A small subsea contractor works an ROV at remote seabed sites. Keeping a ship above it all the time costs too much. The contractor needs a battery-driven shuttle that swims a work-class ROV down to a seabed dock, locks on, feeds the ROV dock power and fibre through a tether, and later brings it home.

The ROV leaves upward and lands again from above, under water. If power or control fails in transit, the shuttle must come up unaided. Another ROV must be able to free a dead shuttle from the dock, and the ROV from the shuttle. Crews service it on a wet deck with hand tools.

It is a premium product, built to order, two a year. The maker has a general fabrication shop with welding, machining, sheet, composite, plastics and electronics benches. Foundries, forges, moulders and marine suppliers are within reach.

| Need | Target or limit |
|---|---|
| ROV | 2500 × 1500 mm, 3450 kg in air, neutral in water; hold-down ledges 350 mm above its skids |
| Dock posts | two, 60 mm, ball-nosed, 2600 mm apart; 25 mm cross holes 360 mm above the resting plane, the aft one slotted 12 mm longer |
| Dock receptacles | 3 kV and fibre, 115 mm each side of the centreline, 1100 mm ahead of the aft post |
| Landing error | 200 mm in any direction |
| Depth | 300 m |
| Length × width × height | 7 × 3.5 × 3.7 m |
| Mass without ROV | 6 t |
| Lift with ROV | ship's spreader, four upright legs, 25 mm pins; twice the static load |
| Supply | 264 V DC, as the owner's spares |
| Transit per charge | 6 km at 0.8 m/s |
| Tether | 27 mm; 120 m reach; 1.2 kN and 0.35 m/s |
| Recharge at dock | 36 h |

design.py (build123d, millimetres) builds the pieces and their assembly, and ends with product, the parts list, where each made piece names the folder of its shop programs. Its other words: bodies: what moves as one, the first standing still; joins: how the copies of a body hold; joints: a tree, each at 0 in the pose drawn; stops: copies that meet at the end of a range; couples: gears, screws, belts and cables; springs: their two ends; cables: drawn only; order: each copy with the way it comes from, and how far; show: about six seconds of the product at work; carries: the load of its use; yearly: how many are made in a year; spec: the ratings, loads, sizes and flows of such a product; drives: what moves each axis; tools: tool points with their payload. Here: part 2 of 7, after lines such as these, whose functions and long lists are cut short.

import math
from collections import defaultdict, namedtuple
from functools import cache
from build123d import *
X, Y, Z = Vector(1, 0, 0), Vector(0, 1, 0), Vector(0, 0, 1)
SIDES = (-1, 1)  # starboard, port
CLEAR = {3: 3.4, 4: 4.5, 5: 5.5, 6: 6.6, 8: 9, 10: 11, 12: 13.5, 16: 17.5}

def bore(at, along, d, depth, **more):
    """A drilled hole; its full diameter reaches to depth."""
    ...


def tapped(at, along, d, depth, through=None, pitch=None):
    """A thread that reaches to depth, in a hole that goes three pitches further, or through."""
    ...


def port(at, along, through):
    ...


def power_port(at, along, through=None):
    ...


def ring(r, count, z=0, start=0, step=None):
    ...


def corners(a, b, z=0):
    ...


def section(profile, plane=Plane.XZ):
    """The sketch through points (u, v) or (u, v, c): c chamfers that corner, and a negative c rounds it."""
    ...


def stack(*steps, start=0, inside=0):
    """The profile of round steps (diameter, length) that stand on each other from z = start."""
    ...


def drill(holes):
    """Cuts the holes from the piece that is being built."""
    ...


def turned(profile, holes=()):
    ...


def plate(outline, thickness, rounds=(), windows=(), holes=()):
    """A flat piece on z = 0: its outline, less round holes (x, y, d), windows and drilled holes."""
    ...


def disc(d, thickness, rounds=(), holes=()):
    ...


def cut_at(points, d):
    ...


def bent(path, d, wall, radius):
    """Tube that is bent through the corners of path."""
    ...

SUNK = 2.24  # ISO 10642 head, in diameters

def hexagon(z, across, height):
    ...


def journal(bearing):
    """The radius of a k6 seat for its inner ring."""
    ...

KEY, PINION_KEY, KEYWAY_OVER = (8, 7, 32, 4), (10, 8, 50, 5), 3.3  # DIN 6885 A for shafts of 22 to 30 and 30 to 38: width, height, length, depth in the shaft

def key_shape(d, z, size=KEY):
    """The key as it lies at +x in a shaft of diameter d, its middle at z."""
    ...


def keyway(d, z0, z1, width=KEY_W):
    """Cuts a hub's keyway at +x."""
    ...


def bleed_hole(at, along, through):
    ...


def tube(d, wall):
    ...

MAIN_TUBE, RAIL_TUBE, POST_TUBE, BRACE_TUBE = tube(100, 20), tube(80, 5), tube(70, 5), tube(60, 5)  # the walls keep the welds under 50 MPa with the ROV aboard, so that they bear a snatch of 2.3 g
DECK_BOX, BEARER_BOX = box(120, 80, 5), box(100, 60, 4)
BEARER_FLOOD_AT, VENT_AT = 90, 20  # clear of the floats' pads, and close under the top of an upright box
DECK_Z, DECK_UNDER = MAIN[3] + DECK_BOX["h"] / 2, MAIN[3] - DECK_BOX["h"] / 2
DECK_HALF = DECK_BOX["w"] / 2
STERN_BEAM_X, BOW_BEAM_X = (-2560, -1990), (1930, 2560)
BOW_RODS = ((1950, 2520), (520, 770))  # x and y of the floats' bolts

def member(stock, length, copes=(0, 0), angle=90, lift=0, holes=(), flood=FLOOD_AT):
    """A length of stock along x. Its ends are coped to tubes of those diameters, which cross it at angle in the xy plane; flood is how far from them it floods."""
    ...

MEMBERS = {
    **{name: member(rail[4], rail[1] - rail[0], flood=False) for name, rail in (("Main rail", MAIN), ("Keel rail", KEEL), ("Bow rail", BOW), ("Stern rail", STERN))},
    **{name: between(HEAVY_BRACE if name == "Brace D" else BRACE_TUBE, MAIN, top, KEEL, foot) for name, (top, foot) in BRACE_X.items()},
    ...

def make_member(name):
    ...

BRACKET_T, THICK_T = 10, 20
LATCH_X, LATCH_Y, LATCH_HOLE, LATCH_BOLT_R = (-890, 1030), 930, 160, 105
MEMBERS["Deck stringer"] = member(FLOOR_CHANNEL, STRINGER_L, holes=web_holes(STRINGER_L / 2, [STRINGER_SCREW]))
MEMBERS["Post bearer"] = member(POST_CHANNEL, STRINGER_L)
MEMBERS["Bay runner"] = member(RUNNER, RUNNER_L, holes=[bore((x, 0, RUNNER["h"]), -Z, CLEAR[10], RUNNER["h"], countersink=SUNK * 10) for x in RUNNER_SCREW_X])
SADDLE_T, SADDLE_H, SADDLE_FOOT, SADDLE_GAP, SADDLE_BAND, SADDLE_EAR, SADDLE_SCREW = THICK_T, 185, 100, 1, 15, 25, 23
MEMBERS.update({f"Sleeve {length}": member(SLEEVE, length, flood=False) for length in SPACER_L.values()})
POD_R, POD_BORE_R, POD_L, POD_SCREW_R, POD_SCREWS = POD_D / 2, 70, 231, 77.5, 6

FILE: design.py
SPIGOT_L, SPIGOT_PLAY, CORD, GROOVE_AT, GROOVE_DEEP, GROOVE_W = 16, 0.03, 4, 7, 3, 5.5  # H8/f7 with an O-ring
BOARD_STEP, BOARD_T, DRIVER_D, DRIVER_SCREW_R = 60, 1.6, 137, 62  # 42 is free over the board, for its capacitors and its mated plug
FRONT_BEARING, FRONT_BEARING_Z, WEB_END, WEB_BORE = (25, 52, 15), 83, 107, 45  # 6205
FRONT_BEARING_ROOM = 1  # its outer ring floats: the seat is so much deeper than the ring is wide
FRONT_SEAT_END = FRONT_BEARING_Z + FRONT_BEARING[2] + FRONT_BEARING_ROOM
STATOR_Z, STACK_L, END_TURN, STATOR_BORE_R, ROTOR_R, ROTOR_BORE = 123, 70, 12, 45, 44.2, 50
THRUST_BEARING, THRUST_SEAT_END = (30, 62, 23.8), 300  # 3206
THRUST_BEARING_Z = THRUST_SEAT_END - THRUST_BEARING[2]
CIRCLIP_T, CIRCLIP_GROOVE, CIRCLIP_GROOVE_W = 2, 65, 2.15  # DIN 472
POD_SEAL, POD_SEAL_Z = (35, 52, 7), 329
TAIL_FLANGE, TAIL_END, TAIL_R, TAIL_BORE, TAIL_ROOM_END, STAY_ROOT = 14, 335, (68, 40), 42, 265, (257, 297)
HUB_Z, HUB_L, HUB_R, PROP_BORE, PROP_D, PROP_PITCH, BLADES, PROP_NUT, SHAFT_END = 339, 70, 38, 25, 300, 300, 4, 20, 437
BLADE = ((30, 66, 14), (60, 84, 11), (105, 116, 7), (152, 140, 4))  # radius, chord, thickness
NOZZLE_Z, NOZZLE_L, NOZZLE_R, THROAT_R, STAY_T, STAYS = 315, 150, 174, PROP_D / 2 + 2, 8, 3
LID_T, LID_PORT_R, WIRE_WAY_R = 20, 42, 47
LID_BLEED = Vector(0, 52, -LID_T)
OIL_WAY_D, OIL_WAYS = 7, ring(61, 3, BOARD_STEP, 60)  # through the board and its ledge into the motor's room
TAIL_BLEED, TAIL_BLEED_R, TAIL_BLEED_Z, TAIL_AIR_WAY = X.rotate(Axis.Z, 60), 49, 306, (4, 36)  # between two stays; it vents the seal's room, and the motor's by an air way of this diameter and radius
NOSE_T, NOSE_R, NOSE_L, NOSE_SEAT, NOSE_OUTLET, NOSE_OUTLET_D, NOSE_ROD_L = 2, 115, 242, 6, -130, 32, 255  # the lead's plug passes the outlet, and is mated before the nose goes home
KEY_Z = HUB_Z + HUB_L / 2
SLEEVE_CORD, SLEEVE_GROOVE_DEEP, SLEEVE_GROOVE_W, SLEEVE_GROOVE_BACK = 2.5, 2, 3.4, 12  # an O-ring seals each wear sleeve to its shaft
MODULE_H, HEAT_PAD_D, HEAT_PAD_T = 9, 44, 2  # the power stage sheds its heat through a pad, squeezed by a quarter, into a boss on the lid
HEAT_BOSS = BOARD_STEP - BOARD_T - MODULE_H - 0.75 * HEAT_PAD_T


def spigot(r, root, way, grooves=(GROOVE_AT,), length=SPIGOT_L, deep=GROOVE_DEEP, wide=GROOVE_W):
    """The outline of a spigot for a bore of radius r, from its shoulder at z = root to its chamfered tip."""
    points = [(r - SPIGOT_PLAY, root)]
    for g in grooves:
        points += [(r - SPIGOT_PLAY, root + way * g), (r - deep, root + way * g), (r - deep, root + way * (g + wide)), (r - SPIGOT_PLAY, root + way * (g + wide))]
    return [*points, (r - SPIGOT_PLAY, root + way * length, 1)]


def groove_places(root, way):
    return root + way * GROOVE_AT, root + way * (GROOVE_AT + GROOVE_W)


def sleeve_groove(end):
    """Where it begins and ends, under a sleeve that reaches to z = end."""
    return [end - SLEEVE_GROOVE_BACK + side * SLEEVE_GROOVE_W / 2 for side in SIDES]


def grooved_journal(bearing, end):
    (a, b), r, floor = sleeve_groove(end), journal(bearing), bearing[0] / 2 - SLEEVE_GROOVE_DEEP
    return [(r, a), (floor, a), (floor, b), (r, b)]


GROOVE_MIDDLE = GROOVE_AT + GROOVE_W / 2


def end_threads(r, count, length):
    return [tapped(p, way, 6, 18) for z, way in ((0, Z), (length, -Z)) for p in ring(r, count, z, 30)]


def flange_holes(r, count, z, way, d, thick, start=30):
    return [bore(p, way, CLEAR[d], thick) for p in ring(r, count, z, start)]


THRUSTER_BARREL = [(POD_BORE_R, 0, 1.5), (POD_R, 0, 1), (POD_R, POD_L, 1), (POD_BORE_R, POD_L, 1.5), (POD_BORE_R, STATOR_Z), (POD_BORE_R - 5, STATOR_Z), (POD_BORE_R - 5, WEB_END),
                   (WEB_BORE / 2, WEB_END), (WEB_BORE / 2, FRONT_SEAT_END), (FRONT_BEARING[1] / 2, FRONT_SEAT_END), (FRONT_BEARING[1] / 2, FRONT_BEARING_Z, 0.5),
                   (DRIVER_SCREW_R - 7, FRONT_BEARING_Z), (DRIVER_SCREW_R - 7, BOARD_STEP), (POD_BORE_R, BOARD_STEP)]
THRUSTER_BARREL_HOLES = [*end_threads(POD_SCREW_R, POD_SCREWS, POD_L), *[tapped(p, Z, 4, 11) for p in ring(DRIVER_SCREW_R, 3, BOARD_STEP)], bore((-WIRE_WAY_R, 0, FRONT_BEARING_Z), Z, 14, WEB_END - FRONT_BEARING_Z),
                         *[bore(p, Z, OIL_WAY_D, WEB_END - BOARD_STEP) for p in OIL_WAYS]]
POD_LID = [(0, -LID_T), (POD_R - NOSE_T - 0.3, -LID_T, 1), (POD_R - NOSE_T - 0.3, -NOSE_SEAT), (POD_R, -NOSE_SEAT), (POD_R, 0, 0.5), *spigot(POD_BORE_R, 0, 1), (HEAT_PAD_D / 2, SPIGOT_L), (HEAT_PAD_D / 2, HEAT_BOSS, 0.5), (0, HEAT_BOSS)]
POD_LID_HOLES = [*flange_holes(POD_SCREW_R, POD_SCREWS, -LID_T, Z, 6, LID_T), *[port(p, Z, LID_T + SPIGOT_L) for p in ring(LID_PORT_R, 2, -LID_T)], tapped((0, 0, -LID_T), Z, 8, 19), bleed_hole(LID_BLEED, Z, LID_T + SPIGOT_L)]
THRUSTER_TAIL = [(45, POD_L - SPIGOT_L, 1), *spigot(POD_BORE_R, POD_L, -1)[::-1], (POD_R, POD_L, 0.5), (POD_R, POD_L + TAIL_FLANGE, 1), (TAIL_R[0], POD_L + TAIL_FLANGE), (TAIL_R[1], TAIL_END),
                 (TAIL_BORE / 2, TAIL_END), (TAIL_BORE / 2, POD_SEAL_Z), (POD_SEAL[1] / 2, POD_SEAL_Z), (POD_SEAL[1] / 2, THRUST_SEAT_END, 0.5), (THRUST_BEARING[1] / 2, THRUST_SEAT_END), (THRUST_BEARING[1] / 2, THRUST_BEARING_Z),
                 (CIRCLIP_GROOVE / 2, THRUST_BEARING_Z), (CIRCLIP_GROOVE / 2, THRUST_BEARING_Z - CIRCLIP_GROOVE_W), (THRUST_BEARING[1] / 2, THRUST_BEARING_Z - CIRCLIP_GROOVE_W), (THRUST_BEARING[1] / 2, TAIL_ROOM_END, 1), (45, TAIL_ROOM_END)]
THRUSTER_TAIL_HOLES = [*flange_holes(POD_SCREW_R, POD_SCREWS, POD_L + TAIL_FLANGE, -Z, 6, TAIL_FLANGE), bleed_hole(TAIL_BLEED * (TAIL_BLEED_R + 2) + TAIL_BLEED_Z * Z, -TAIL_BLEED, TAIL_BLEED_R + 3 - POD_SEAL[1] / 2),
                       bore(TAIL_BLEED * TAIL_AIR_WAY[1] + TAIL_ROOM_END * Z, Z, TAIL_AIR_WAY[0], TAIL_BLEED_Z - TAIL_ROOM_END)]
ROTOR_Z = (STATOR_Z - 2, STATOR_Z + STACK_L + 2)
PROP_THREAD, PROP_RELIEF = (HUB_Z + HUB_L + 3, SHAFT_END), 16
THRUSTER_SHAFT = [(0, FRONT_BEARING_Z - 2), (journal(FRONT_BEARING), FRONT_BEARING_Z - 2, 1), (journal(FRONT_BEARING), FRONT_BEARING_Z + FRONT_BEARING[2]), (15.5, FRONT_BEARING_Z + FRONT_BEARING[2]), (15.5, ROTOR_Z[0]),
                  (ROTOR_BORE / 2 - 0.02, ROTOR_Z[0], 1), (ROTOR_BORE / 2 - 0.02, ROTOR_Z[1]), (29, ROTOR_Z[1]), (29, ROTOR_Z[1] + 8, 1), (18.5, ROTOR_Z[1] + 8), (18.5, THRUST_BEARING_Z),
                  (journal(THRUST_BEARING), THRUST_BEARING_Z), *grooved_journal(THRUST_BEARING, HUB_Z), (journal(THRUST_BEARING), HUB_Z - 2, 1), (PROP_BORE / 2 - 0.01, HUB_Z - 2), (PROP_BORE / 2 - 0.01, HUB_Z + HUB_L - 2, 1),
                  (PROP_RELIEF / 2, HUB_Z + HUB_L - 2), (PROP_RELIEF / 2, PROP_THREAD[0]), (PROP_NUT / 2, PROP_THREAD[0]), (PROP_NUT / 2, SHAFT_END, 1.6), (0, SHAFT_END)]
WEAR_SLEEVE = [(THRUST_BEARING[0] / 2 + 0.02, 0, 0.6), (POD_SEAL[0] / 2, 0, 0.8), (POD_SEAL[0] / 2, HUB_Z - THRUST_SEAT_END), (THRUST_BEARING[0] / 2 + 0.02, HUB_Z - THRUST_SEAT_END)]
NOZZLE = [(THROAT_R + 12, 0), (NOZZLE_R, 0, 2), (NOZZLE_R, 45), (THROAT_R + 9, NOZZLE_L), (THROAT_R + 4, NOZZLE_L), (THROAT_R, 100), (THROAT_R, 22, -60)]
NOSE_SKIRT_R = POD_R - NOSE_T / 2
NOSE_PATH = [(CLEAR[8] / 2, -NOSE_T / 2), (NOSE_R - NOSE_T / 2, -NOSE_T / 2), (NOSE_R - NOSE_T / 2, 165), (NOSE_SKIRT_R, 222), (NOSE_SKIRT_R, NOSE_L)]  # the middle of its wall
NOSE_BENDS = [100, 120, 20]
GROMMET_BORE, GROMMET_D, GROMMET_GROOVE, GROMMET_LIP = 12, 38, 4, 2  # it is slit, and goes round the lead
NOSE_Z = -NOSE_SEAT - NOSE_L
NOSE_HOLES = [bore((NOSE_R, 0, NOSE_OUTLET - NOSE_Z), -X, NOSE_OUTLET_D, 6),
              *[bore((0, side * NOSE_R, NOSE_OUTLET - NOSE_Z), -side * Y, 8, 4) for side in SIDES], bore((16, 0, -NOSE_T), Z, 8, 4)]  # it floods and vents

# a heave thruster runs in a tunnel, which is open along its saddles' feet and draws under a flat cap
TUNNEL_Z, TUNNEL_T, TUNNEL_OPEN, TUNNEL_SCREWS = (30, NOZZLE_Z + 42), 3, 36, ring(1, 3, 0, -50, 140)
TUNNEL_SCREW_Z = NOZZLE_Z + 28
TUNNEL_HOLES = [bore(way * (NOZZLE_R + TUNNEL_T) + TUNNEL_SCREW_Z * Z, -way, CLEAR[6], TUNNEL_T + 1) for way in TUNNEL_SCREWS]
HEAVE_NOZZLE_HOLES = [tapped(way * NOZZLE_R + (TUNNEL_SCREW_Z - NOZZLE_Z) * Z, -way, 6, 12) for way in TUNNEL_SCREWS]
HEAVE_CAP_R, HEAVE_CAP_L, HEAVE_CAP_T, HEAVE_CAP_Z, HEAVE_CAP_BENDS, HEAVE_ROD_L = 140, 95, 3, -137, [60], 145
HEAVE_CAP_PATH = [(CLEAR[8] / 2, -HEAVE_CAP_T / 2), *[(HEAVE_CAP_R - HEAVE_CAP_T / 2, z) for z in (-HEAVE_CAP_T / 2, HEAVE_CAP_L)]]
HEAVE_CAP_HOLES = [bore((20, 0, -HEAVE_CAP_T), Z, 8, HEAVE_CAP_T + 1)]  # it vents
MEMBERS["Cap spacer"] = member(tube(20, 5), -HEAVE_CAP_Z - LID_T, flood=False)


def make_thruster_barrel():
    return turned(THRUSTER_BARREL, THRUSTER_BARREL_HOLES)


def make_pod_lid():
    return turned(POD_LID, POD_LID_HOLES)


def make_thruster_tail():
    return turned(THRUSTER_TAIL, THRUSTER_TAIL_HOLES)


def make_thruster_shaft():
    with BuildPart() as shaft:
        revolve(section(THRUSTER_SHAFT), Axis.Z)
        add(key_shape(PROP_BORE, KEY_Z), mode=Mode.SUBTRACT)
    return shaft.part


def make_wear_sleeve():
    return turned(WEAR_SLEEVE)


def make_nozzle():
    return turned(NOZZLE)


def make_heave_nozzle():
    return turned(NOZZLE, HEAVE_NOZZLE_HOLES)


def make_heave_tunnel():
    edge = Plane.XZ.rotated((0, 0, TUNNEL_OPEN / 2 - 90))
    with BuildPart() as tunnel:
        revolve(section(stack((2 * (NOZZLE_R + TUNNEL_T), TUNNEL_Z[1] - TUNNEL_Z[0]), start=TUNNEL_Z[0], inside=2 * NOZZLE_R), edge), Axis.Z, 360 - TUNNEL_OPEN)
        drill(TUNNEL_HOLES)
    return tunnel.part


def make_nozzle_stay():
    """Drawn in radius and z."""
    root = [(TAIL_R[0] + (TAIL_R[1] - TAIL_R[0]) * (z - POD_L - TAIL_FLANGE) / (TAIL_END - POD_L - TAIL_FLANGE), z) for z in STAY_ROOT]
    return plate([root[0], (NOZZLE_R - 2, NOZZLE_Z - 24, -10), (NOZZLE_R - 2, NOZZLE_Z), (THROAT_R, NOZZLE_Z), root[1]], STAY_T)


def spun_line(path, bends):
    with BuildLine(mode=Mode.PRIVATE) as middle:
        FilletPolyline(*path, radius=bends)
    return middle.wire()


def spun(path, bends, thickness, holes=()):
    with BuildPart() as shell:
        with BuildSketch(Plane.XZ):
            trace(spun_line(path, bends).edges(), line_width=thickness)
        revolve(axis=Axis.Z)
        drill(holes)
    return shell.part


def make_thruster_nose():
    return spun(NOSE_PATH, NOSE_BENDS, NOSE_T, NOSE_HOLES)


def make_heave_cap():
    return spun(HEAVE_CAP_PATH, HEAVE_CAP_BENDS, HEAVE_CAP_T, HEAVE_CAP_HOLES)


def make_grommet():
    """The outside of the wall that it lines is on z = 0."""
    bore_r, groove_r, r, inside = GROMMET_BORE / 2, NOSE_OUTLET_D / 2, GROMMET_D / 2, -GROMMET_GROOVE - GROMMET_LIP
    return turned([(bore_r, inside, -1), (r, inside, -1.5), (r, -GROMMET_GROOVE), (groove_r, -GROMMET_GROOVE), (groove_r, 0), (r, 0), (r, GROMMET_LIP, -1.5), (bore_r, GROMMET_LIP, -1)])


def make_heat_pad():
    return disc(HEAT_PAD_D, HEAT_PAD_T)


def make_dome_nut():
    with BuildPart() as nut:
        revolve(section([(0, 6.4), (6.15, 6.4), (6.15, 16, -6), (0, 16)]), Axis.Z)
        hexagon(0, 13, 6.4)
        Cylinder(4, 2 * 9.6, mode=Mode.SUBTRACT)
    return nut.part


def make_thruster_stator():
    r, R = STATOR_BORE_R, POD_BORE_R - 0.02
    return turned([(r + 2, -END_TURN, 3), (R - 7, -END_TURN, 3), (R - 7, 0), (R, 0), (R, STACK_L), (R - 7, STACK_L), (R - 7, STACK_L + END_TURN, 3), (r + 2, STACK_L + END_TURN, 3), (r + 2, STACK_L), (r, STACK_L), (r, 0), (r + 2, 0)])


def make_thruster_rotor():
    return turned([(ROTOR_BORE / 2, 0), (ROTOR_R, 0, 1), (ROTOR_R, ROTOR_Z[1] - ROTOR_Z[0], 1), (ROTOR_BORE / 2, ROTOR_Z[1] - ROTOR_Z[0])])


def foil(chord, thick):
    a, b, edge = chord / 2, thick / 2, 0.8
    return Face(Wire([Edge.make_line((a, edge), (a, -edge)), Edge.make_three_point_arc((a, -edge), (0, -b), (-a, -edge)), Edge.make_line((-a, -edge), (-a, edge)), Edge.make_three_point_arc((-a, edge), (0, b), (a, edge))]))


def make_propeller():
    with BuildPart(mode=Mode.PRIVATE) as blade:
        for r, chord, thick in BLADE:
            with BuildSketch(Plane.YZ.offset(r)):
                with Locations(Location((0, HUB_L / 2 + 3), math.degrees(math.atan(PROP_PITCH / (2 * math.pi * r))))):
                    add(foil(chord, thick))
        loft()
        Cylinder(PROP_D / 2, 4 * HUB_L, rotation=(0, 0, 180), mode=Mode.INTERSECT)
    with BuildPart() as propeller:
        revolve(section([(PROP_BORE / 2, 0), (HUB_R + 2, 0), (HUB_R + 2, HUB_L, 3), (PROP_BORE / 2, HUB_L)]), Axis.Z)
        add([blade.part.rotate(Axis.Z, 45 + k * 360 / BLADES) for k in range(BLADES)])
        keyway(PROP_BORE, 0, HUB_L)
    return propeller.part


def make_circlip():
    outer = CIRCLIP_GROOVE / 2
    with BuildPart() as clip:
        with BuildSketch():
            Circle(outer)
            with Locations((0, -1.1)):
                Circle(outer - 4.4, mode=Mode.SUBTRACT)
            with Locations(*[(side * 6.6, 4.2 - outer) for side in SIDES]):
                Circle(3.2)
                Circle(1.25, mode=Mode.SUBTRACT)
            Rectangle(8.1, 2 * outer, align=(Align.CENTER, Align.MAX), mode=Mode.SUBTRACT)
        extrude(amount=CIRCLIP_T)
    return clip.part


DRIVER_HOLES, OIL_HOLES, PHASE_HOLES = cut_at(ring(DRIVER_SCREW_R, 3), 4.3), cut_at(OIL_WAYS, OIL_WAY_D), [(x, y, 2.4) for x, y in ((-45, -4), (-42, -19), (-34, -29.5))]


def make_thruster_board():
    return disc(DRIVER_D, BOARD_T, DRIVER_HOLES + OIL_HOLES + PHASE_HOLES)


# ---------------------------------------------------------------- ROV latch post
# An oil-filled can with a gearmotor; the arm swings in over the ROV's frame. A flat cover with the guide pin bridges it on three of the can's tie rods, so that no blow reaches the spindle. z is up from the side deck.
# The arm is free on its hub but for one M5 screw. That shears at 250 N m, above the drive's peak of 160, so a pull of 0.9 kN at the arm's eye opens a dead latch.

CAN_R, CAN_BORE_R, CAN_WALL, CAN_FLANGE_R, CAN_TIE_R, CAN_PORT_R = 100, 90, 12, 128, 114, 38
CAN_BASE_T, CAN_L, HEAD_FLANGE, HEAD_TOP = 30, 280, 40, 375
HEAD_Z = CAN_BASE_T + CAN_L
HEAD_FACE = HEAD_Z - SPIGOT_L
LATCH_BEARING, LATCH_BEARING_Z, LATCH_SEAL, LATCH_SEAL_Z = (50, 90, 30.2), HEAD_FACE + 10, (60, 80, 8), HEAD_TOP - 5  # 3210
LATCH_SEAT_END = LATCH_BEARING_Z + LATCH_BEARING[2]
GEAR_FLANGE_T, GEAR_SCREW_R, GEAR_D, GEAR_END, SPINDLE_D, SPINDLE_Z = 12, 66, 105, 70, 25, 248
ARM_Z, ARM_T, ARM_L, ARM_HUB_R, ARM_END_R, ARM_EYE, SQUARE = 380, 20, 280, 62, 42, 36, 38  # closed, it reaches 140 over the ROV
ARM_WASHER_D, ARM_WASHER_T = 70, 6
ARM_BORE, ARM_PLAY, ARM_FLANGE_D, ARM_FLANGE_T, ARM_SEAT_T, SHEAR_SCREW = 64, 1, 100, 8, 4, Vector(42, 0)
SLEEVE_TOP, ARM_HUB_L = ARM_Z - ARM_SEAT_T, ARM_T + ARM_PLAY + ARM_FLANGE_T
COVER_Z, COVER_ROOF, COVER_TOP, COVER_OPEN = HEAD_Z + HEAD_FLANGE, 418, 433, ARM_HUB_R  # its skirt is cut away so far beyond the arm's two ends of travel
PIN_STEPS, PIN_TIP, PIN_SPIGOT, PIN_RECESS = ((78, 165), (54, 275)), (36, 297), (50, 8), (32, 12)  # diameter and height; the recess clears the arm's screw
POST_EYE_R, POST_EYE_OUT = 40, 44
SPINDLE_KEY_Z = SPINDLE_Z + 22
LATCH_BLEED, AIR_WAY_R = Vector(CAN_FLANGE_R, 0, LATCH_SEAT_END + 7), 81  # one plug vents both the seal's room and the can

LATCH_BASE = [(0, 0), (CAN_FLANGE_R, 0, 1), (CAN_FLANGE_R, CAN_BASE_T, 1), *spigot(CAN_BORE_R, CAN_BASE_T, 1), (0, CAN_BASE_T + SPIGOT_L)]
LATCH_BASE_HOLES = [*[tapped(p, Z, 12, 19) for p in ring(LATCH_BOLT_R, 4)], *[tapped(p, -Z, 12, CAN_BASE_T, CAN_BASE_T) for p in ring(CAN_TIE_R, 4, CAN_BASE_T, 45)], *[port(p, Z, CAN_BASE_T + SPIGOT_L) for p in ring(CAN_PORT_R, 2)]]


def can(r, bore_r, wall, length, seat=SPIGOT_L + 4):
    """A tube whose two ends are bored for a spigot."""
    return [(bore_r, 0, 1.5), (r, 0, 1), (r, length, 1), (bore_r, length, 1.5), (bore_r, length - seat), (r - wall, length - seat), (r - wall, seat), (bore_r, seat)]


LATCH_BARREL = can(CAN_R, CAN_BORE_R, CAN_WALL, CAN_L)
LATCH_HEAD = [(LATCH_BEARING[1] / 2, HEAD_FACE, 1), *spigot(CAN_BORE_R, HEAD_Z, -1)[::-1], (CAN_FLANGE_R, HEAD_Z, 1), (CAN_FLANGE_R, HEAD_Z + HEAD_FLANGE, 2), (CAN_R - 2, HEAD_Z + HEAD_FLANGE), (65, HEAD_TOP),
              (33, HEAD_TOP), (33, LATCH_SEAL_Z), (LATCH_SEAL[1] / 2, LATCH_SEAL_Z), (LATCH_SEAL[1] / 2, LATCH_SEAT_END, 0.5), (LATCH_BEARING[1] / 2, LATCH_SEAT_END)]
LATCH_HEAD_HOLES = [*flange_holes(CAN_TIE_R, 4, HEAD_Z + HEAD_FLANGE, -Z, 12, HEAD_FLANGE, 45), *[tapped(p, Z, 8, 16) for p in ring(GEAR_SCREW_R, 4, HEAD_FACE, 45)],
                    bleed_hole(LATCH_BLEED, -X, CAN_FLANGE_R - LATCH_SEAL[1] / 2 + 1), bore((AIR_WAY_R, 0, HEAD_FACE), Z, 5, LATCH_BLEED.Z - HEAD_FACE)]
SPINDLE_TOP = ARM_Z + ARM_T - 1
LATCH_SPINDLE = [(0, SPINDLE_Z), (SPINDLE_D / 2 - 0.01, SPINDLE_Z, 1), (SPINDLE_D / 2 - 0.01, HEAD_FACE), (29, HEAD_FACE, 1), (29, LATCH_BEARING_Z), (journal(LATCH_BEARING), LATCH_BEARING_Z), *grooved_journal(LATCH_BEARING, SLEEVE_TOP), (journal(LATCH_BEARING), SPINDLE_TOP, 1), (0, SPINDLE_TOP)]
LATCH_SPINDLE_HOLES = [tapped((0, 0, SPINDLE_TOP), -Z, 16, 28)]
LATCH_SLEEVE = [(LATCH_BEARING[0] / 2 + 0.02, 0, 0.6), (LATCH_SEAL[0] / 2, 0, 1), (LATCH_SEAL[0] / 2, SLEEVE_TOP - LATCH_SEAT_END), (LATCH_BEARING[0] / 2 + 0.02, SLEEVE_TOP - LATCH_SEAT_END)]
ARM_HUB = [(SQUARE / 2, 0), (ARM_BORE / 2 - 0.15, 0, 1), (ARM_BORE / 2 - 0.15, ARM_T + ARM_PLAY), (ARM_FLANGE_D / 2, ARM_T + ARM_PLAY), (ARM_FLANGE_D / 2, ARM_HUB_L, 1), (SQUARE / 2, ARM_HUB_L)]
ARM_HUB_HOLES, ARM_HOLES, HUB_SQUARE = [bore(SHEAR_SCREW + ARM_HUB_L * Z, -Z, 5.1, ARM_FLANGE_T)], [tapped(SHEAR_SCREW + ARM_T * Z, -Z, 5, 12, ARM_T)], (SQUARE + 0.4, SQUARE + 0.4, 4)
LATCH_COVER = [(CAN_R, COVER_Z, 1), (CAN_FLANGE_R, COVER_Z, 1), (CAN_FLANGE_R, COVER_TOP, 2), (PIN_SPIGOT[0] / 2, COVER_TOP, 0.5), (PIN_SPIGOT[0] / 2, COVER_ROOF), (CAN_R, COVER_ROOF)]
LATCH_COVER_HOLES = [bore(p, -Z, CLEAR[12], COVER_TOP - COVER_Z) for p in ring(CAN_TIE_R, 3, COVER_TOP, 45, 90)]
GUIDE_PIN = [(d / 2, *rest) for d, *rest in ((0, PIN_RECESS[1] - PIN_SPIGOT[1]), (PIN_RECESS[0], PIN_RECESS[1] - PIN_SPIGOT[1]), (PIN_RECESS[0], -PIN_SPIGOT[1]), (PIN_SPIGOT[0] - 0.1, -PIN_SPIGOT[1], 1), (PIN_SPIGOT[0] - 0.1, 0),
                                             (PIN_STEPS[0][0], 0), PIN_STEPS[0], (PIN_STEPS[1][0], PIN_STEPS[0][1] + 20), PIN_STEPS[1], PIN_TIP, (0, PIN_TIP[1]))]


def make_latch_base():
    return turned(LATCH_BASE, LATCH_BASE_HOLES)


def make_latch_barrel():
    return turned(LATCH_BARREL)


def make_latch_head():
    return turned(LATCH_HEAD, LATCH_HEAD_HOLES)


def make_latch_spindle():
    with BuildPart() as spindle:
        revolve(section(LATCH_SPINDLE), Axis.Z)
        with BuildSketch(Plane.XY.offset(ARM_Z - 1)):
            Circle(LATCH_BEARING[0])
            Rectangle(SQUARE, SQUARE, mode=Mode.SUBTRACT)
        extrude(amount=ARM_T, mode=Mode.SUBTRACT)
        add(key_shape(SPINDLE_D, SPINDLE_KEY_Z), mode=Mode.SUBTRACT)
        drill(LATCH_SPINDLE_HOLES)
    return spindle.part


def make_latch_sleeve():
    return turned(LATCH_SLEEVE)

def make_latch_arm():
    lean = math.asin((ARM_HUB_R - ARM_END_R) / ARM_L)
    root, end = [Vector(-x - r * math.sin(lean), r * math.cos(lean)) for x, r in ((0, ARM_HUB_R), (ARM_L, ARM_END_R))]
    with BuildPart() as arm:
        with BuildSketch():
            Circle(ARM_HUB_R)
            Polygon(root, end, (end.X, -end.Y), (root.X, -root.Y), align=None)
            with Locations((-ARM_L, 0)):
                Circle(ARM_END_R)
                Circle(ARM_EYE / 2, mode=Mode.SUBTRACT)  # for a diver's or another ROV's hook
            Circle(ARM_BORE / 2, mode=Mode.SUBTRACT)
        extrude(amount=ARM_T)
        drill(ARM_HOLES)
    return arm.part


def make_arm_hub():
    with BuildPart() as hub:
        revolve(section(ARM_HUB), Axis.Z)
        with BuildSketch():
            RectangleRounded(*HUB_SQUARE)
        extrude(amount=ARM_HUB_L, mode=Mode.SUBTRACT)
        drill(ARM_HUB_HOLES)
    return hub.part


def make_arm_seat():
    return disc(ARM_FLANGE_D, ARM_SEAT_T, [(0, 0, LATCH_BEARING[0] + 0.4)])


def make_latch_cover():
    with BuildPart() as cover:
        revolve(section(LATCH_COVER), Axis.Z)
        with BuildSketch(Plane.XY.offset(COVER_Z)):
            with Locations((-COVER_OPEN, COVER_OPEN)):
                Rectangle(2 * CAN_FLANGE_R, 2 * CAN_FLANGE_R, align=(Align.MIN, Align.MAX))
        extrude(amount=COVER_ROOF - COVER_Z, mode=Mode.SUBTRACT)
        drill(LATCH_COVER_HOLES)
    return cover.part


def make_guide_pin():
    return turned(GUIDE_PIN)


def make_post_eye():
    """For a tag line; its foot lies toward -x."""
    with BuildPart() as eye:
        with BuildSketch():
            Circle(POST_EYE_R)
            Rectangle(POST_EYE_OUT, 2 * POST_EYE_R, align=(Align.MAX, Align.CENTER))
            Circle(ARM_EYE / 2, mode=Mode.SUBTRACT)
        extrude(amount=BRACKET_T)
    return eye.part


def make_arm_washer():
    return disc(ARM_WASHER_D, ARM_WASHER_T, [(0, 0, CLEAR[16])])


def make_latch_gearmotor():
    flange = HEAD_FACE - GEAR_FLANGE_T
    return turned([(0, GEAR_END), (46, GEAR_END, 3), (46, 160), (GEAR_D / 2, 160, 2), (GEAR_D / 2, flange), (78, flange), (78, HEAD_FACE), (LATCH_BEARING[1] / 2 - 0.03, HEAD_FACE), (LATCH_BEARING[1] / 2 - 0.03, LATCH_BEARING_Z, 0.5),
                   (39.5, LATCH_BEARING_Z), (39.5, HEAD_FACE - 1), (22.55, HEAD_FACE - 1), (22.55, SPINDLE_Z - 4), (0, SPINDLE_Z - 4)], flange_holes(GEAR_SCREW_R, 4, flange, Z, 8, GEAR_FLANGE_T, 45))


def make_latch_output():
    with BuildPart() as output:
        revolve(section(stack((45, HEAD_FACE - SPINDLE_Z + 2), start=SPINDLE_Z - 3.9, inside=SPINDLE_D)), Axis.Z)
        keyway(SPINDLE_D, SPINDLE_Z - 4, HEAD_FACE)
    return output.part


# ---------------------------------------------------------------- tether winch
# A 1 kW motor turns the drum through a 35:1 reducer and a 3:1 chain; a second chain turns the level wind's screw.
# The controller holds the motor to 10 N m, which is 315 N m at the pinion, and the brake slips at 280, both under the reducer's 330. The encoder counts the drum's turns, and pay-out ends with three left on the core.

HUB_FACE, REDUCER_RATIO = 270.5, 35  # all four sprockets begin this far from the middle of the winch
GUARD_PLATE_T, GUARD_RIM_W, GUARD_HOLE_R = 3, 16, (136, 41)  # each chain runs in a guard that parts along its middle: two plates, with two plastic rims between them that also catch its sag


class Chain:
    """A roller chain to ISO 606 on a wheel and a pinion, whose centres stand 1.2 short of taut; room and rim are its guard's."""

    def __init__(self, pitch, roller, inside, width, height, tooth, teeth, links, centres, room, rim, screws=(100, 560)):
        self.roller, self.inside, self.width, self.height, self.tooth, self.teeth, self.links, self.centres, self.room, self.rim = roller, inside, width, height, tooth, teeth, links, centres, room, rim
        self.radii = [pitch / 2 / math.sin(math.pi / count) for count in teeth]
        self.lean = math.degrees(math.asin((self.radii[0] - self.radii[1]) / centres))
        self.wrap = teeth[1] * (0.5 - self.lean / 180)  # links on the pinion
        self.run = (links - teeth[0] * (0.5 + self.lean / 180) - self.wrap) / 2  # links in a straight
        self.phases = 90 - self.lean, 90 - self.lean - (math.ceil(self.run) - self.run) * 360 / teeth[1]
        self.end, self.guard_t, screw_r = HUB_FACE + tooth, 2 * (GUARD_PLATE_T + rim), self.radii[0] + room + GUARD_RIM_W / 2
        self.guard_screws = [(screw_r * X).rotate(Axis.Z, 140), *[Vector(x, screw_r).rotate(Axis.Z, -self.lean) for x in screws]]


DRIVE_CHAIN = Chain(25.4, 15.88, 17.02, 31.7, 21, 16, teeth=(45, 15), links=82, centres=648, room=22, rim=25, screws=(100, 600))  # 16B-1: it pulls 3.3 kN, and 4.9 at the peak, of the 42 that break it
SCREW_CHAIN = Chain(15.875, 10.16, 9.65, 16.5, 14.7, 9, teeth=(57, 19), links=120, centres=642.5, room=17, rim=THICK_T)  # 10B-1
DRIVE = Vector(BOW_BEAM_X[0], 0, DECK_Z + SADDLE_H)
DRUM_Z, SCREW_RISE = 1706, 25
DRUM = Vector(DRIVE.X + math.sqrt(DRIVE_CHAIN.centres ** 2 - (DRUM_Z - DRIVE.Z) ** 2), 0, DRUM_Z)
TO_DRIVE, TO_SCREW = (DRIVE - DRUM).normalized(), (-X).rotate(Axis.Y, SCREW_RISE)
SCREW = DRUM + TO_SCREW * SCREW_CHAIN.centres
CHAINS = {-1: (DRIVE_CHAIN, TO_DRIVE), 1: (SCREW_CHAIN, TO_SCREW)}  # by side, with the way from the drum to the pinion
CORE_D, CORE_T, DRUM_HALF, FLANGE_D, FLANGE_T, FLANGE_BORE = 600, 6, 220, 980, 10, 200
TETHER_D, TETHER_TURNS, WOUND_R = 27, 15, 420
HUB_SCREW_R, HUB_SCREWS, WHEEL_BORE, WHEEL_SEAT, HUB_BORE = 118, 6, 160, 8, 54
CHEEK_Y, CHEEK_T, JOURNAL_END = 305, THICK_T, 302
TIE_X, TIE_PASS = (BOW_RODS[0][0], 2440), 75  # a stub of box ties each leg of a cheek to the float's inner bearer, against the tether's side pull; cables pass so far from its middle
DRUM_BEARING, SCREW_BEARING = (70, 110, 20), (20, 47, 14)  # 6014 and 6204
CARTRIDGE_T, CARTRIDGE_WALL, CARTRIDGE_RELIEF = 12, 14, JOURNAL_END + 2
END_FLOAT, LEAF_T, LEAVES = 0.3, 0.5, 4  # leaves under each cartridge are added or left out to take up what welding leaves, to line up the sprockets, and to give each shaft 0.1 to 0.6 of end float
CARTRIDGE_FACE = CHEEK_Y + CHEEK_T + LEAVES * LEAF_T
SLIP_SCREW_R, SLIP_L, SLIP_D, SLIP_PILOT, STEM_D, STEM_FLATS, STEM_TIP = 70, 160, 120, (70, 4), 48, 44, 312  # a pilot centres the slip ring in the hub
TORQUE_ARM_T, TORQUE_ARM_D, TONGUE, TONGUE_PLAY, STEM_HOLE = 6, 68, (12, 52), 1, 84  # its stem is only kept from turning, by an arm whose tongue floats in a keyway of the cartridge
STEM_SLOT, CHEEK_CROWN = STEM_D + 6, 230  # the stem comes down this slot in the cheek
WIND_TRAVEL, WIND_W, WIND_NUT_D, WIND_NUT_FLANGE, WIND_SCREW_D, WIND_NUT_SCREW_R = (2 * DRUM_HALF - TETHER_D) // 2, 60, 56, 8, 36, 37  # from flange to flange
WIND_ROD, WIND_RODS = {"type": "round", "d": 40}, (Vector(-120, 0), Vector(70, 270))  # forward and up from the screw
WIND_BUSH_D, WIND_BUSH_L, WIND_CLIP = 50, 120, (47, 2, 5.1, 3.8, 2.5, 6.3)  # DIN 471
FAIRLEAD_X, FAIRLEAD_Z, FAIRLEAD_D = (30, 110), 145, 40
# toward the bay the fairlead opens to a right angle all round, on the radius of the drum's core: a turned throat with a spun flare welded on
BELL_BEND, BELL_D, BELL_L, BELL_FLANGE, BELL_SCREW = CORE_D / 2, 92, 117, (120, 30), (42, 17)
FLARE_T, FLARE_START, FLARE_RIM = 5, 20, 325  # the flare is spun from this angle on
BELL_RIM_R, BELL_RIM_BEND, BELL_ROOT_GAP = 405, 75, 0.3  # a welded rim, ground flush, turns it forward, so that the tether meets no edge when the ROV works ahead
FLARE_GUARD_X, FLARE_GUARD_UP, FLARE_GUARD_R, GUARD_POST = -250, 600, 200, (-15, 85)  # from the screw: a bow of tube on two posts of the cheeks turns a landing ROV off the flare
# The feeder rides on the carriage: a tyred wheel, squeezed on the tether against a roller, draws it off the drum with 160 N, and brakes it as much on the way in
FEED_X, FEED_WHEEL_D, FEED_WHEEL_W, FEED_SQUEEZE, PINCH_D, PINCH_AXLE, FEED_PLATE_T = 185, 125, 40, 3, 80, {"type": "round", "d": 20}, 10
FEED_WHEEL, PINCH = Vector(FEED_X, FAIRLEAD_Z + (TETHER_D + FEED_WHEEL_D) / 2 - FEED_SQUEEZE), Vector(FEED_X, FAIRLEAD_Z - (TETHER_D + PINCH_D) / 2)
FEED_SCREWS, FEED_MOTOR_SCREW, FEED_PILOT, FEED_SHAFT_D, FEED_WASHER = [Vector(x, y) for x in (50, 90) for y in (75, 215)], 42, 50, 25, (36, 4)
WIND_LEAD = 9.5  # three turns of the screw lay one turn of tether, and 14.5 of those fill a layer
PINIONS, PINION_HUB_D = {"Chain pinion": (35, 52, PINION_KEY, DRIVE_CHAIN), "Screw pinion": (25, 39, KEY, SCREW_CHAIN)}, 65  # bore, length, key, chain

# the tether dives through a notch beside the starboard flange and over a ramp, and two clamps hold it to that flange
# its end is potted into a breakout that is screwed to the port flange, and whose moulded lead plugs into the slip ring; the windows in the flanges let a hand in
NOTCH_W, NOTCH_ANGLE, RAMP_BEND, RAMP_W = 30, 40, 200, 40
RAMP_CENTRE = Vector((CORE_D + TETHER_D) / 2 - RAMP_BEND, 0)
TETHER_CLAMPS, TETHER_CLAMP_SCREW, TETHER_SQUEEZE = [Vector(x, -RAMP_BEND, DRUM_HALF) for x in (100, 76)], 26, 1.5
TETHER_CLAMP_SCREWS = [p + side * TETHER_CLAMP_SCREW * Y for p in TETHER_CLAMPS for side in SIDES]
TETHER_CLAMP_HOLES = [tapped((side * TETHER_CLAMP_SCREW, 0, THICK_T / 2), Y, 8, 23) for side in SIDES]
BREAKOUT_R, BREAKOUT_D, BREAKOUT_L, BREAKOUT_SCREW, BREAKOUT_OUTLET = 245, 70, 2 * DRUM_HALF - TETHER_D / 2 - RAMP_BEND, 22, Vector(0, 60, 170)
BREAKOUT_HOLES = [tapped((0, side * BREAKOUT_SCREW, 0), Z, 8, 19) for side in SIDES]
FLANGE_SUNK = [*TETHER_CLAMP_SCREWS, *[Vector(BREAKOUT_R, side * BREAKOUT_SCREW, DRUM_HALF) for side in SIDES]]
DRUM_FLANGE_HOLES = [*[tapped(p, -Z, 8, FLANGE_T, FLANGE_T) for p in ring(HUB_SCREW_R, HUB_SCREWS, FLANGE_T)], *[bore((p.X, p.Y, FLANGE_T), -Z, CLEAR[8], FLANGE_T, countersink=SUNK * 8) for p in FLANGE_SUNK]]
DRUM_HUB = [(HUB_BORE / 2, DRUM_HALF + SLIP_PILOT[1] + 1), (SLIP_PILOT[0] / 2, DRUM_HALF + SLIP_PILOT[1] + 1), (SLIP_PILOT[0] / 2, DRUM_HALF, 1), (FLANGE_BORE / 2 - 0.2, DRUM_HALF, 1), (FLANGE_BORE / 2 - 0.2, DRUM_HALF + FLANGE_T),
            (HUB_SCREW_R + 14, DRUM_HALF + FLANGE_T, 1), (HUB_SCREW_R + 14, HUB_FACE, 1), (WHEEL_BORE / 2 - 0.03, HUB_FACE), (WHEEL_BORE / 2 - 0.03, HUB_FACE + WHEEL_SEAT, 1), (40, HUB_FACE + WHEEL_SEAT),
            (40, JOURNAL_END - DRUM_BEARING[2]), (journal(DRUM_BEARING), JOURNAL_END - DRUM_BEARING[2]), (journal(DRUM_BEARING), JOURNAL_END, 1), (HUB_BORE / 2, JOURNAL_END, 1)]
DRUM_HUB_HOLES = [*flange_holes(HUB_SCREW_R, HUB_SCREWS, HUB_FACE, -Z, 8, HUB_FACE - DRUM_HALF - FLANGE_T, 0), *[tapped(p, Z, 6, 13) for p in ring(SLIP_SCREW_R, 4, DRUM_HALF)]]


def make_drum_core():
    with BuildPart() as core:
        revolve(section(stack((CORE_D, 2 * DRUM_HALF), start=-DRUM_HALF, inside=CORE_D - 2 * CORE_T)), Axis.Z)
        with BuildSketch(Plane.XY.offset(DRUM_HALF)):
            Polygon((0, 0), (CORE_D * X).rotate(Axis.Z, -NOTCH_ANGLE), (CORE_D, 0), align=None)
        extrude(amount=-NOTCH_W, mode=Mode.SUBTRACT)
    return core.part


def make_tether_ramp():
    r = RAMP_BEND - TETHER_D / 2
    with BuildPart() as ramp:
        with BuildSketch():
            Circle(r)
            Circle(r - RAMP_W, mode=Mode.SUBTRACT)
            Rectangle(2 * r, 2 * r, align=(Align.MIN, Align.MAX), mode=Mode.INTERSECT)
        extrude(amount=THICK_T)
    return ramp.part


def make_tether_clamp():
    u, v, side = TETHER_D / 2, TETHER_D - TETHER_SQUEEZE, TETHER_CLAMP_SCREW + 12
    half = [(u, v, -12), (u, 0), (side, 0), (side, v + 14, -8)]
    return plate(half + [(-p[0], *p[1:]) for p in half[::-1]], THICK_T, holes=TETHER_CLAMP_HOLES)


def make_drum_flange():
    return disc(FLANGE_D, FLANGE_T, [(0, 0, FLANGE_BORE), *cut_at(ring(220, 6, 0, 30), 110)], DRUM_FLANGE_HOLES)


def make_drum_hub():
    return turned(DRUM_HUB, DRUM_HUB_HOLES)


def make_tether_breakout():
    """It stands on the flange at z = 0, and the tether enters its bend restrictor from above."""
    with BuildPart() as breakout:
        revolve(section([(0, 0), (BREAKOUT_D / 2, 0, 1), (BREAKOUT_D / 2, BREAKOUT_L - 40, 2), (26, BREAKOUT_L - 40), (17, BREAKOUT_L), (0, BREAKOUT_L)]), Axis.Z)
        with BuildSketch(Plane(BREAKOUT_OUTLET, z_dir=-Y)):
            Circle(13)
        extrude(amount=BREAKOUT_OUTLET.Y)
        drill(BREAKOUT_HOLES)
    return breakout.part


def make_wound_tether():
    lay = 2 * DRUM_HALF / TETHER_TURNS
    with BuildPart() as tether:
        with BuildSketch(Plane.XZ):
            Polygon((CORE_D / 2, -DRUM_HALF), (WOUND_R - TETHER_D / 2, -DRUM_HALF), (WOUND_R - TETHER_D / 2, DRUM_HALF), (CORE_D / 2, DRUM_HALF), align=None)
            with Locations((WOUND_R - TETHER_D / 2, 0)), GridLocations(0, lay, 1, TETHER_TURNS):
                RegularPolygon(TETHER_D / 2, 12)  # the turns of the top layer
        revolve(axis=Axis.Z)
    return tether.part


def cartridge_radii(bearing):
    """Of the nose, the screw circle and the flange."""
    nose = bearing[1] / 2 + CARTRIDGE_WALL
    return nose, nose + 14, nose + 26


def cartridge(bearing, hole):
    """A bearing's housing, which passes through the cheek from outside."""
    (nose, _, flange), start, shoulder = cartridge_radii(bearing), JOURNAL_END - bearing[2], JOURNAL_END + END_FLOAT / 2
    relief = bearing[1] / 2 - 0.13 * (bearing[1] - bearing[0])
    return [(bearing[1] / 2, start, 1), (nose, start, 1), (nose, CARTRIDGE_FACE), (flange, CARTRIDGE_FACE), (flange, CARTRIDGE_END, 1), (hole / 2, CARTRIDGE_END), (hole / 2, CARTRIDGE_RELIEF), (relief, CARTRIDGE_RELIEF), (relief, shoulder), (bearing[1] / 2, shoulder)]


def cartridge_holes(bearing):
    return flange_holes(cartridge_radii(bearing)[1], 4, CARTRIDGE_END, -Z, 8, CARTRIDGE_T, 45)


CARTRIDGE_END, SCREW_DRAIN, TONGUE_WAY = CARTRIDGE_FACE + CARTRIDGE_T, 17, (TONGUE[0] + 2 * TONGUE_PLAY, TONGUE[1] + 2 * TONGUE_PLAY)
DRUM_CARTRIDGE, SCREW_CARTRIDGE = cartridge(DRUM_BEARING, STEM_HOLE), cartridge(SCREW_BEARING, SCREW_DRAIN)


def make_drum_cartridge():
    with BuildPart() as piece:
        revolve(section(DRUM_CARTRIDGE), Axis.Z)
        with BuildSketch(Plane.XY.offset(JOURNAL_END)):
            Rectangle(*TONGUE_WAY[::-1], align=(Align.MIN, Align.CENTER))
        extrude(amount=CARTRIDGE_END - JOURNAL_END, mode=Mode.SUBTRACT)
        drill(cartridge_holes(DRUM_BEARING))
    return piece.part


def make_screw_cartridge():
    return turned(SCREW_CARTRIDGE, cartridge_holes(SCREW_BEARING))


def cartridge_leaf(bearing):
    nose, screws, flange = cartridge_radii(bearing)
    return disc(2 * flange, LEAF_T, [(0, 0, 2 * nose + 1), *cut_at(ring(screws, 4, 0, 45), CLEAR[8])])


def make_drum_shim():
    return cartridge_leaf(DRUM_BEARING)


def make_screw_shim():
    return cartridge_leaf(SCREW_BEARING)


CHEEK_SEATS = ((DRUM, DRUM_BEARING), (SCREW, SCREW_BEARING))
CHEEK_HOLES = [*[tapped(Vector(c.X, c.Z) + p, -Z, 8, CHEEK_T, CHEEK_T) for c, bearing in CHEEK_SEATS for p in ring(cartridge_radii(bearing)[1], 4, CHEEK_T, 45)], *[bore(Vector(SCREW.X, SCREW.Z, CHEEK_T) + p, -Z, CLEAR[10], CHEEK_T) for p in WIND_RODS]]
MEMBERS["Cheek tie"] = member(BEARER_BOX, BOW_RODS[1][0] - BEARER_BOX["w"] / 2 - CHEEK_Y - CHEEK_T, flood=VENT_AT)
MEMBERS["Level wind rod"] = member(WIND_ROD, 2 * CHEEK_Y, holes=[tapped((x, 0, 0), way, 10, 24) for x, way in ((0, X), (2 * CHEEK_Y, -X))])
FLARE_GUARD_PATH = [SCREW + Vector(x, side * (CHEEK_Y - RAIL_TUBE["d"] / 2), FLARE_GUARD_UP) for side in SIDES for x in (GUARD_POST[1], FLARE_GUARD_X)[::-side]]


def make_winch_cheek():
    """Drawn in x and z."""
    x0, x1, post_top = BOW_BEAM_X[0] - DECK_HALF, BOW_BEAM_X[1] + DECK_HALF - 10, FLARE_GUARD_UP + RAIL_TUBE["d"] / 2
    slot = [(DRUM.X + side * STEM_SLOT / 2, DRUM.Z + z, *corner) for side, z, *corner in ((1, CHEEK_CROWN, -8), (1, 0), (-1, 0), (-1, CHEEK_CROWN, -8))]
    hump = [(SCREW.X + x, SCREW.Z + z, -r) for x, z, r in ((180, 90, 40), (120, 150, 40), (120, 320, 40), (GUARD_POST[1], post_top, 20), (GUARD_POST[0], post_top, 20), (GUARD_POST[0], 290, 40), (-170, 50, 40), (-170, -50, 40))]
    arch = [(DRIVE.X + DECK_HALF, DECK_Z), (DRIVE.X + 108, DECK_Z + 60, -30), (DRIVE.X + 108, DRIVE.Z + 170, -60), (DRUM.X + 20, DRUM.Z - 100, -50), (x1 - 100, DECK_Z + 90, -30), (x1 - 100, DECK_Z)]
    outline = [(x0 + 10, DECK_Z), *arch, (x1, DECK_Z), (x1, DECK_Z + 60), (DRUM.X + 200, DRUM.Z + CHEEK_CROWN, -100), *slot, *hump, (DRUM.X - 250, DRUM.Z - 60, -120), (x0 - 60, DRIVE.Z + 20, -120)]
    guards = [Vector(DRUM.X, DRUM.Z) + Vector(way.X, way.Z) * p.X + Vector(-way.Z, way.X) * side * p.Y for chain, way in CHAINS.values() for side in SIDES for p in chain.guard_screws]
    return plate(outline, CHEEK_T, [(DRIVE.X, DRIVE.Z, 130), *cut_at(guards, CLEAR[6]), *[(c.X, c.Z, 2 * cartridge_radii(bearing)[0] + 0.5) for c, bearing in CHEEK_SEATS]], holes=CHEEK_HOLES)


def make_cheek_tie():
    return make_member("Cheek tie")


def make_flare_guard():
    return bent(FLARE_GUARD_PATH, RAIL_TUBE["d"], RAIL_TUBE["wall"], FLARE_GUARD_R)


def make_level_wind_rod():
    return make_member("Level wind rod")


def toothed(chain, k):
    """The outline of the chain's wheel (0) or pinion (1), on the hub's face, with a roller's seat at +x."""
    with BuildSketch(mode=Mode.PRIVATE) as gap:
        Circle(0.51 * chain.roller)
        Polygon(*[(u * chain.roller, v * chain.roller) for u, v in ((-0.22, -0.46), (0.7, -0.83), (0.7, 0.83), (-0.22, 0.46))], align=None)
    with BuildSketch(Plane.XY.offset(HUB_FACE), mode=Mode.PRIVATE) as outline:
        Circle(chain.radii[k] + 0.4 * chain.roller)
        with PolarLocations(chain.radii[k], chain.teeth[k]):
            add(gap.sketch, mode=Mode.SUBTRACT)
    return outline.sketch


def pinion_holes(name):
    """For the set screw."""
    hole, length, _, chain = PINIONS[name]
    wall = (PINION_HUB_D - hole) / 2 + 1
    return [tapped((0, PINION_HUB_D / 2, chain.end - length + 13), -Y, 8, wall, wall)]


def make_wheel(chain):
    with BuildPart() as wheel:
        extrude(toothed(chain, 0), amount=chain.tooth)
        drill([bore((0, 0, chain.end), -Z, WHEEL_BORE, chain.tooth), *flange_holes(HUB_SCREW_R, HUB_SCREWS, chain.end, -Z, 8, chain.tooth, 0)])
    return wheel.part


def make_pinion(name):
    hole, length, key, chain = PINIONS[name]
    with BuildPart() as pinion:
        extrude(toothed(chain, 1), amount=chain.tooth)
        revolve(section(stack((PINION_HUB_D, length - chain.tooth), start=chain.end - length)), Axis.Z)
        Cylinder(hole / 2, 4 * chain.end, mode=Mode.SUBTRACT)
        keyway(hole, 0, chain.end, key[0])
        drill(pinion_holes(name))
    return pinion.part


def pinion_key(name):
    """Cuts its keyseat from the shaft that is being built."""
    hole, length, key, chain = PINIONS[name]
    add(key_shape(hole, chain.end - length / 2, key), mode=Mode.SUBTRACT)


def chain_pins(chain):
    """Clockwise from the top of the wheel at the origin, round the pinion at +x."""
    (r1, r2), lean, run, wrap = chain.radii, chain.lean, chain.run, chain.wrap
    step = chain.centres * math.cos(math.radians(lean)) / run
    for s in range(chain.links):
        if s < run:
            yield Vector(s * step, r1).rotate(Axis.Z, -lean)
        elif s < run + wrap:
            yield chain.centres * X + (r2 * Y).rotate(Axis.Z, -lean - (s - run) * 360 / chain.teeth[1])
        elif s < 2 * run + wrap:
            yield chain.centres * X + Vector((run + wrap - s) * step, -r2).rotate(Axis.Z, lean)
        else:
            yield (-r1 * Y).rotate(Axis.Z, lean - (s - 2 * run - wrap) * 360 / chain.teeth[0])


def round_chain(chain, grow):
    """The outline that stands off the chain's pitch line by grow."""
    r1, r2 = [r + grow for r in chain.radii]
    p, q = (r1 * Y).rotate(Axis.Z, -chain.lean), chain.centres * X + (r2 * Y).rotate(Axis.Z, -chain.lean)
    with BuildSketch(mode=Mode.PRIVATE) as outline:
        with BuildLine():
            Line(p, q)
            ThreePointArc(q, (chain.centres + r2, 0), (q.X, -q.Y))
            Line((q.X, -q.Y), (p.X, -p.Y))
            ThreePointArc((p.X, -p.Y), (-r1, 0), p)
        make_face()
    return outline.sketch


def guard_half(chain, thickness, inside=(), rounds=()):
    outline = round_chain(chain, chain.room + GUARD_RIM_W)
    with BuildPart() as half:
        with BuildSketch():
            add(outline - inside if inside else outline)
            for x, y, d in (*rounds, *cut_at(chain.guard_screws, CLEAR[6])):
                with Locations((x, y)):
                    Circle(d / 2, mode=Mode.SUBTRACT)
            split(bisect_by=Plane.XZ, keep=Keep.BOTTOM)
        extrude(amount=thickness)
    return half.part


def guard_plate(chain):
    return guard_half(chain, GUARD_PLATE_T, rounds=[(x, 0, 2 * r) for x, r in zip((0, chain.centres), GUARD_HOLE_R)])


def guard_rim(chain):
    return guard_half(chain, chain.rim, inside=round_chain(chain, chain.room))


def make_guard_plate():
    return guard_plate(DRIVE_CHAIN)


def make_guard_rim():
    return guard_rim(DRIVE_CHAIN)


def make_wind_guard_plate():
    return guard_plate(SCREW_CHAIN)


def make_wind_guard_rim():
    return guard_rim(SCREW_CHAIN)


def make_chain(chain):
    band = round_chain(chain, chain.height / 2) - round_chain(chain, -chain.height / 2)
    with BuildPart() as links:
        for side in SIDES:
            extrude(band.moved(Pos(0, 0, side * chain.inside / 2)), amount=(chain.width - chain.inside) / 2, dir=side * Z)
        with Locations(*chain_pins(chain)):
            Cylinder(chain.roller / 2, chain.inside)
    return links.part


SLIP_RING_END, SLIP_FLOOR, TORQUE_ARM_Z = DRUM_HALF - SLIP_L, 40, STEM_TIP - TORQUE_ARM_T - 0.3  # an elbow seals on each end of it, and the outer one keeps the arm on
SLIP_CASE_HOLES, SLIP_STEM_HOLES = [power_port((0, 0, SLIP_RING_END), Z)], [power_port((0, 0, STEM_TIP), -Z)]
SLIP_ROTOR_D, SLIP_ROTOR_L = 70, 90  # the rings and their bearings, which hold the stem in the case


def make_slip_ring_case():
    hole, pilot, top, floor = STEM_D / 2 + 0.05, SLIP_PILOT[0] / 2 - 0.03, DRUM_HALF + SLIP_PILOT[1], SLIP_RING_END + SLIP_FLOOR
    return turned([(0, SLIP_RING_END), (SLIP_D / 2, SLIP_RING_END, 3), (SLIP_D / 2, DRUM_HALF - 10), (80, DRUM_HALF - 10), (80, DRUM_HALF), (pilot, DRUM_HALF), (pilot, top, 0.5), (hole, top),
                   (hole, floor + SLIP_ROTOR_L + 0.2), (SLIP_ROTOR_D / 2 + 0.1, floor + SLIP_ROTOR_L + 0.2), (SLIP_ROTOR_D / 2 + 0.1, floor), (0, floor)],
                  [*flange_holes(SLIP_SCREW_R, 4, DRUM_HALF - 10, Z, 6, 10, 0), *SLIP_CASE_HOLES])


def make_slip_ring_stem():
    start = SLIP_RING_END + SLIP_FLOOR + 0.1
    with BuildPart() as stem:
        revolve(section(stack((SLIP_ROTOR_D, SLIP_ROTOR_L), (STEM_D, STEM_TIP - start - SLIP_ROTOR_L), start=start)), Axis.Z)
        with BuildSketch(Plane.XY.offset(TORQUE_ARM_Z)):
            Circle(STEM_D)
            Rectangle(2 * STEM_D, STEM_FLATS, mode=Mode.SUBTRACT)
        extrude(amount=STEM_TIP - TORQUE_ARM_Z, mode=Mode.SUBTRACT)
        drill(SLIP_STEM_HOLES)
    return stem.part


def make_torque_arm():
    with BuildSketch() as hole:
        Circle(STEM_D / 2 + 0.2)
        Rectangle(2 * STEM_D, STEM_FLATS + 0.3, mode=Mode.INTERSECT)
    with BuildPart() as arm:
        with BuildSketch():
            Circle(TORQUE_ARM_D / 2)
            Rectangle(*TONGUE[::-1], align=(Align.MIN, Align.CENTER))
            add(hole.sketch, mode=Mode.SUBTRACT)
        extrude(amount=TORQUE_ARM_T)
    return arm.part


WIND_BORE, WIND_END = PINIONS["Screw pinion"][0], SCREW_CHAIN.end - PINIONS["Screw pinion"][1]
WIND_STOPS = (-WIND_TRAVEL - WIND_W / 2 - WIND_NUT_FLANGE, WIND_TRAVEL + WIND_W / 2)
WIND_AFT, WIND_TOP = WIND_RODS[0].X - 38, WIND_RODS[1].Y + 38
WIND_OUTLINE = [(WIND_AFT, -48, -30), (48, -48, -20), (FAIRLEAD_X[1], 60, -30), (FAIRLEAD_X[1], WIND_TOP, -30), (FAIRLEAD_X[0], WIND_TOP, -30), (FAIRLEAD_X[0], 48, -15), (WIND_AFT, 48, -30)]
WIND_BORES = [(0, 0, WIND_NUT_D + 0.1), *cut_at(WIND_RODS, WIND_BUSH_D)]
WIND_NUT_HOLES = [tapped(p, -Z, 6, 16) for p in ring(WIND_NUT_SCREW_R, 3, WIND_W)]
FEED_HOLES = [tapped(p + z * Z, way, 8, 18) for z, way in ((0, Z), (WIND_W, -Z)) for p in FEED_SCREWS]
WIND_BUSH_R, WIND_BUSH_BORE, WIND_GROOVE = WIND_BUSH_D / 2 + 0.03, WIND_ROD["d"] + 0.2, (-WIND_W / 2 - WIND_CLIP[1] - 0.15, -WIND_W / 2)
WIND_BUSH = [(WIND_BUSH_BORE / 2, -WIND_BUSH_L / 2), (WIND_BUSH_R, -WIND_BUSH_L / 2, 1), (WIND_BUSH_R, WIND_GROOVE[0]), *[(WIND_CLIP[0] / 2, z) for z in WIND_GROOVE], (WIND_BUSH_R, WIND_GROOVE[1]),
             (WIND_BUSH_R, WIND_W / 2), (28, WIND_W / 2), (28, WIND_BUSH_L / 2), (WIND_BUSH_BORE / 2, WIND_BUSH_L / 2)]
FAIRLEAD_ENDS = [Vector(x, FAIRLEAD_Z, WIND_W / 2) for x in FAIRLEAD_X[::-1]]
BELL_SCREWS = [Vector(0, p.X, p.Y) for p in corners(*BELL_SCREW)]
FAIRLEAD_L = FAIRLEAD_X[1] - FAIRLEAD_X[0]
FAIRLEAD_HOLES = [bore(FAIRLEAD_ENDS[0], -X, FAIRLEAD_D, FAIRLEAD_L, countersink=FAIRLEAD_D + 14), *[bore(FAIRLEAD_ENDS[0] + p, -X, CLEAR[10], FAIRLEAD_L) for p in BELL_SCREWS]]
BELL_HOLES = [tapped(p, Z, 10, 23) for p in corners(*BELL_SCREW)]


def on_bell(angle, bend=BELL_BEND):
    """Radius and z where the mouth has opened to that angle."""
    return Vector(FAIRLEAD_D / 2 + BELL_BEND) - (bend * X).rotate(Axis.Z, -angle)


BELL_ANGLE, FLARE_BEND = math.degrees(math.asin(BELL_L / BELL_BEND)), BELL_BEND - FLARE_T / 2
BELL_MOUTH = [(FAIRLEAD_D / 2, 0), (BELL_FLANGE[0] / 2, 0, 1), (BELL_FLANGE[0] / 2, BELL_FLANGE[1]), (BELL_D / 2, BELL_FLANGE[1] + 14), (BELL_D / 2, BELL_L), (on_bell(BELL_ANGLE).X, BELL_L),
              (FAIRLEAD_D / 2, BELL_BEND * math.tan(math.radians(BELL_ANGLE / 2)), 10 - BELL_BEND)]
FLARE_ROOT = on_bell(FLARE_START, FLARE_BEND) - (12 * Y).rotate(Axis.Z, -FLARE_START)
FLARE_Z, FLARE_KNEE = FLARE_ROOT.Y + FLARE_T / 2, on_bell(90, FLARE_BEND) - FLARE_BEND * math.tan(math.radians(45 - FLARE_START / 2)) * X
FLARE_PATH = [(r, z - FLARE_Z) for r, z in ((CLEAR[10] / 2, FLARE_ROOT.Y), (FLARE_ROOT.X, FLARE_ROOT.Y), (FLARE_KNEE.X, FLARE_KNEE.Y), (FLARE_RIM, FLARE_KNEE.Y))]  # the middle of its wall
FLARE_BENDS = [10, FLARE_BEND]
FLARE_HOLES = [bore(-FLARE_T * Z, Z, BELL_D, 45)]
BELL_RIM_PATH = [(FLARE_RIM + BELL_ROOT_GAP, -FLARE_T / 2), (BELL_RIM_R - FLARE_T / 2, -FLARE_T / 2), (BELL_RIM_R - FLARE_T / 2, BELL_RIM_BEND)]
BELL_RIM_BENDS = [BELL_RIM_BEND - FLARE_T / 2]
FEED_OUTLINE = [(35, 58, -10), (FEED_X + 30, 58, -25), (FEED_X + 55, 165, -30), (FEED_X + 55, 272, -10), (FEED_X - 55, 272, -10), (110, 232, -10), (35, 232, -10)]
FEED_PLATE_HOLES = [tapped(FEED_WHEEL + p, -Z, 6, FEED_PLATE_T, FEED_PLATE_T) for p in corners(FEED_MOTOR_SCREW, FEED_MOTOR_SCREW, FEED_PLATE_T)]
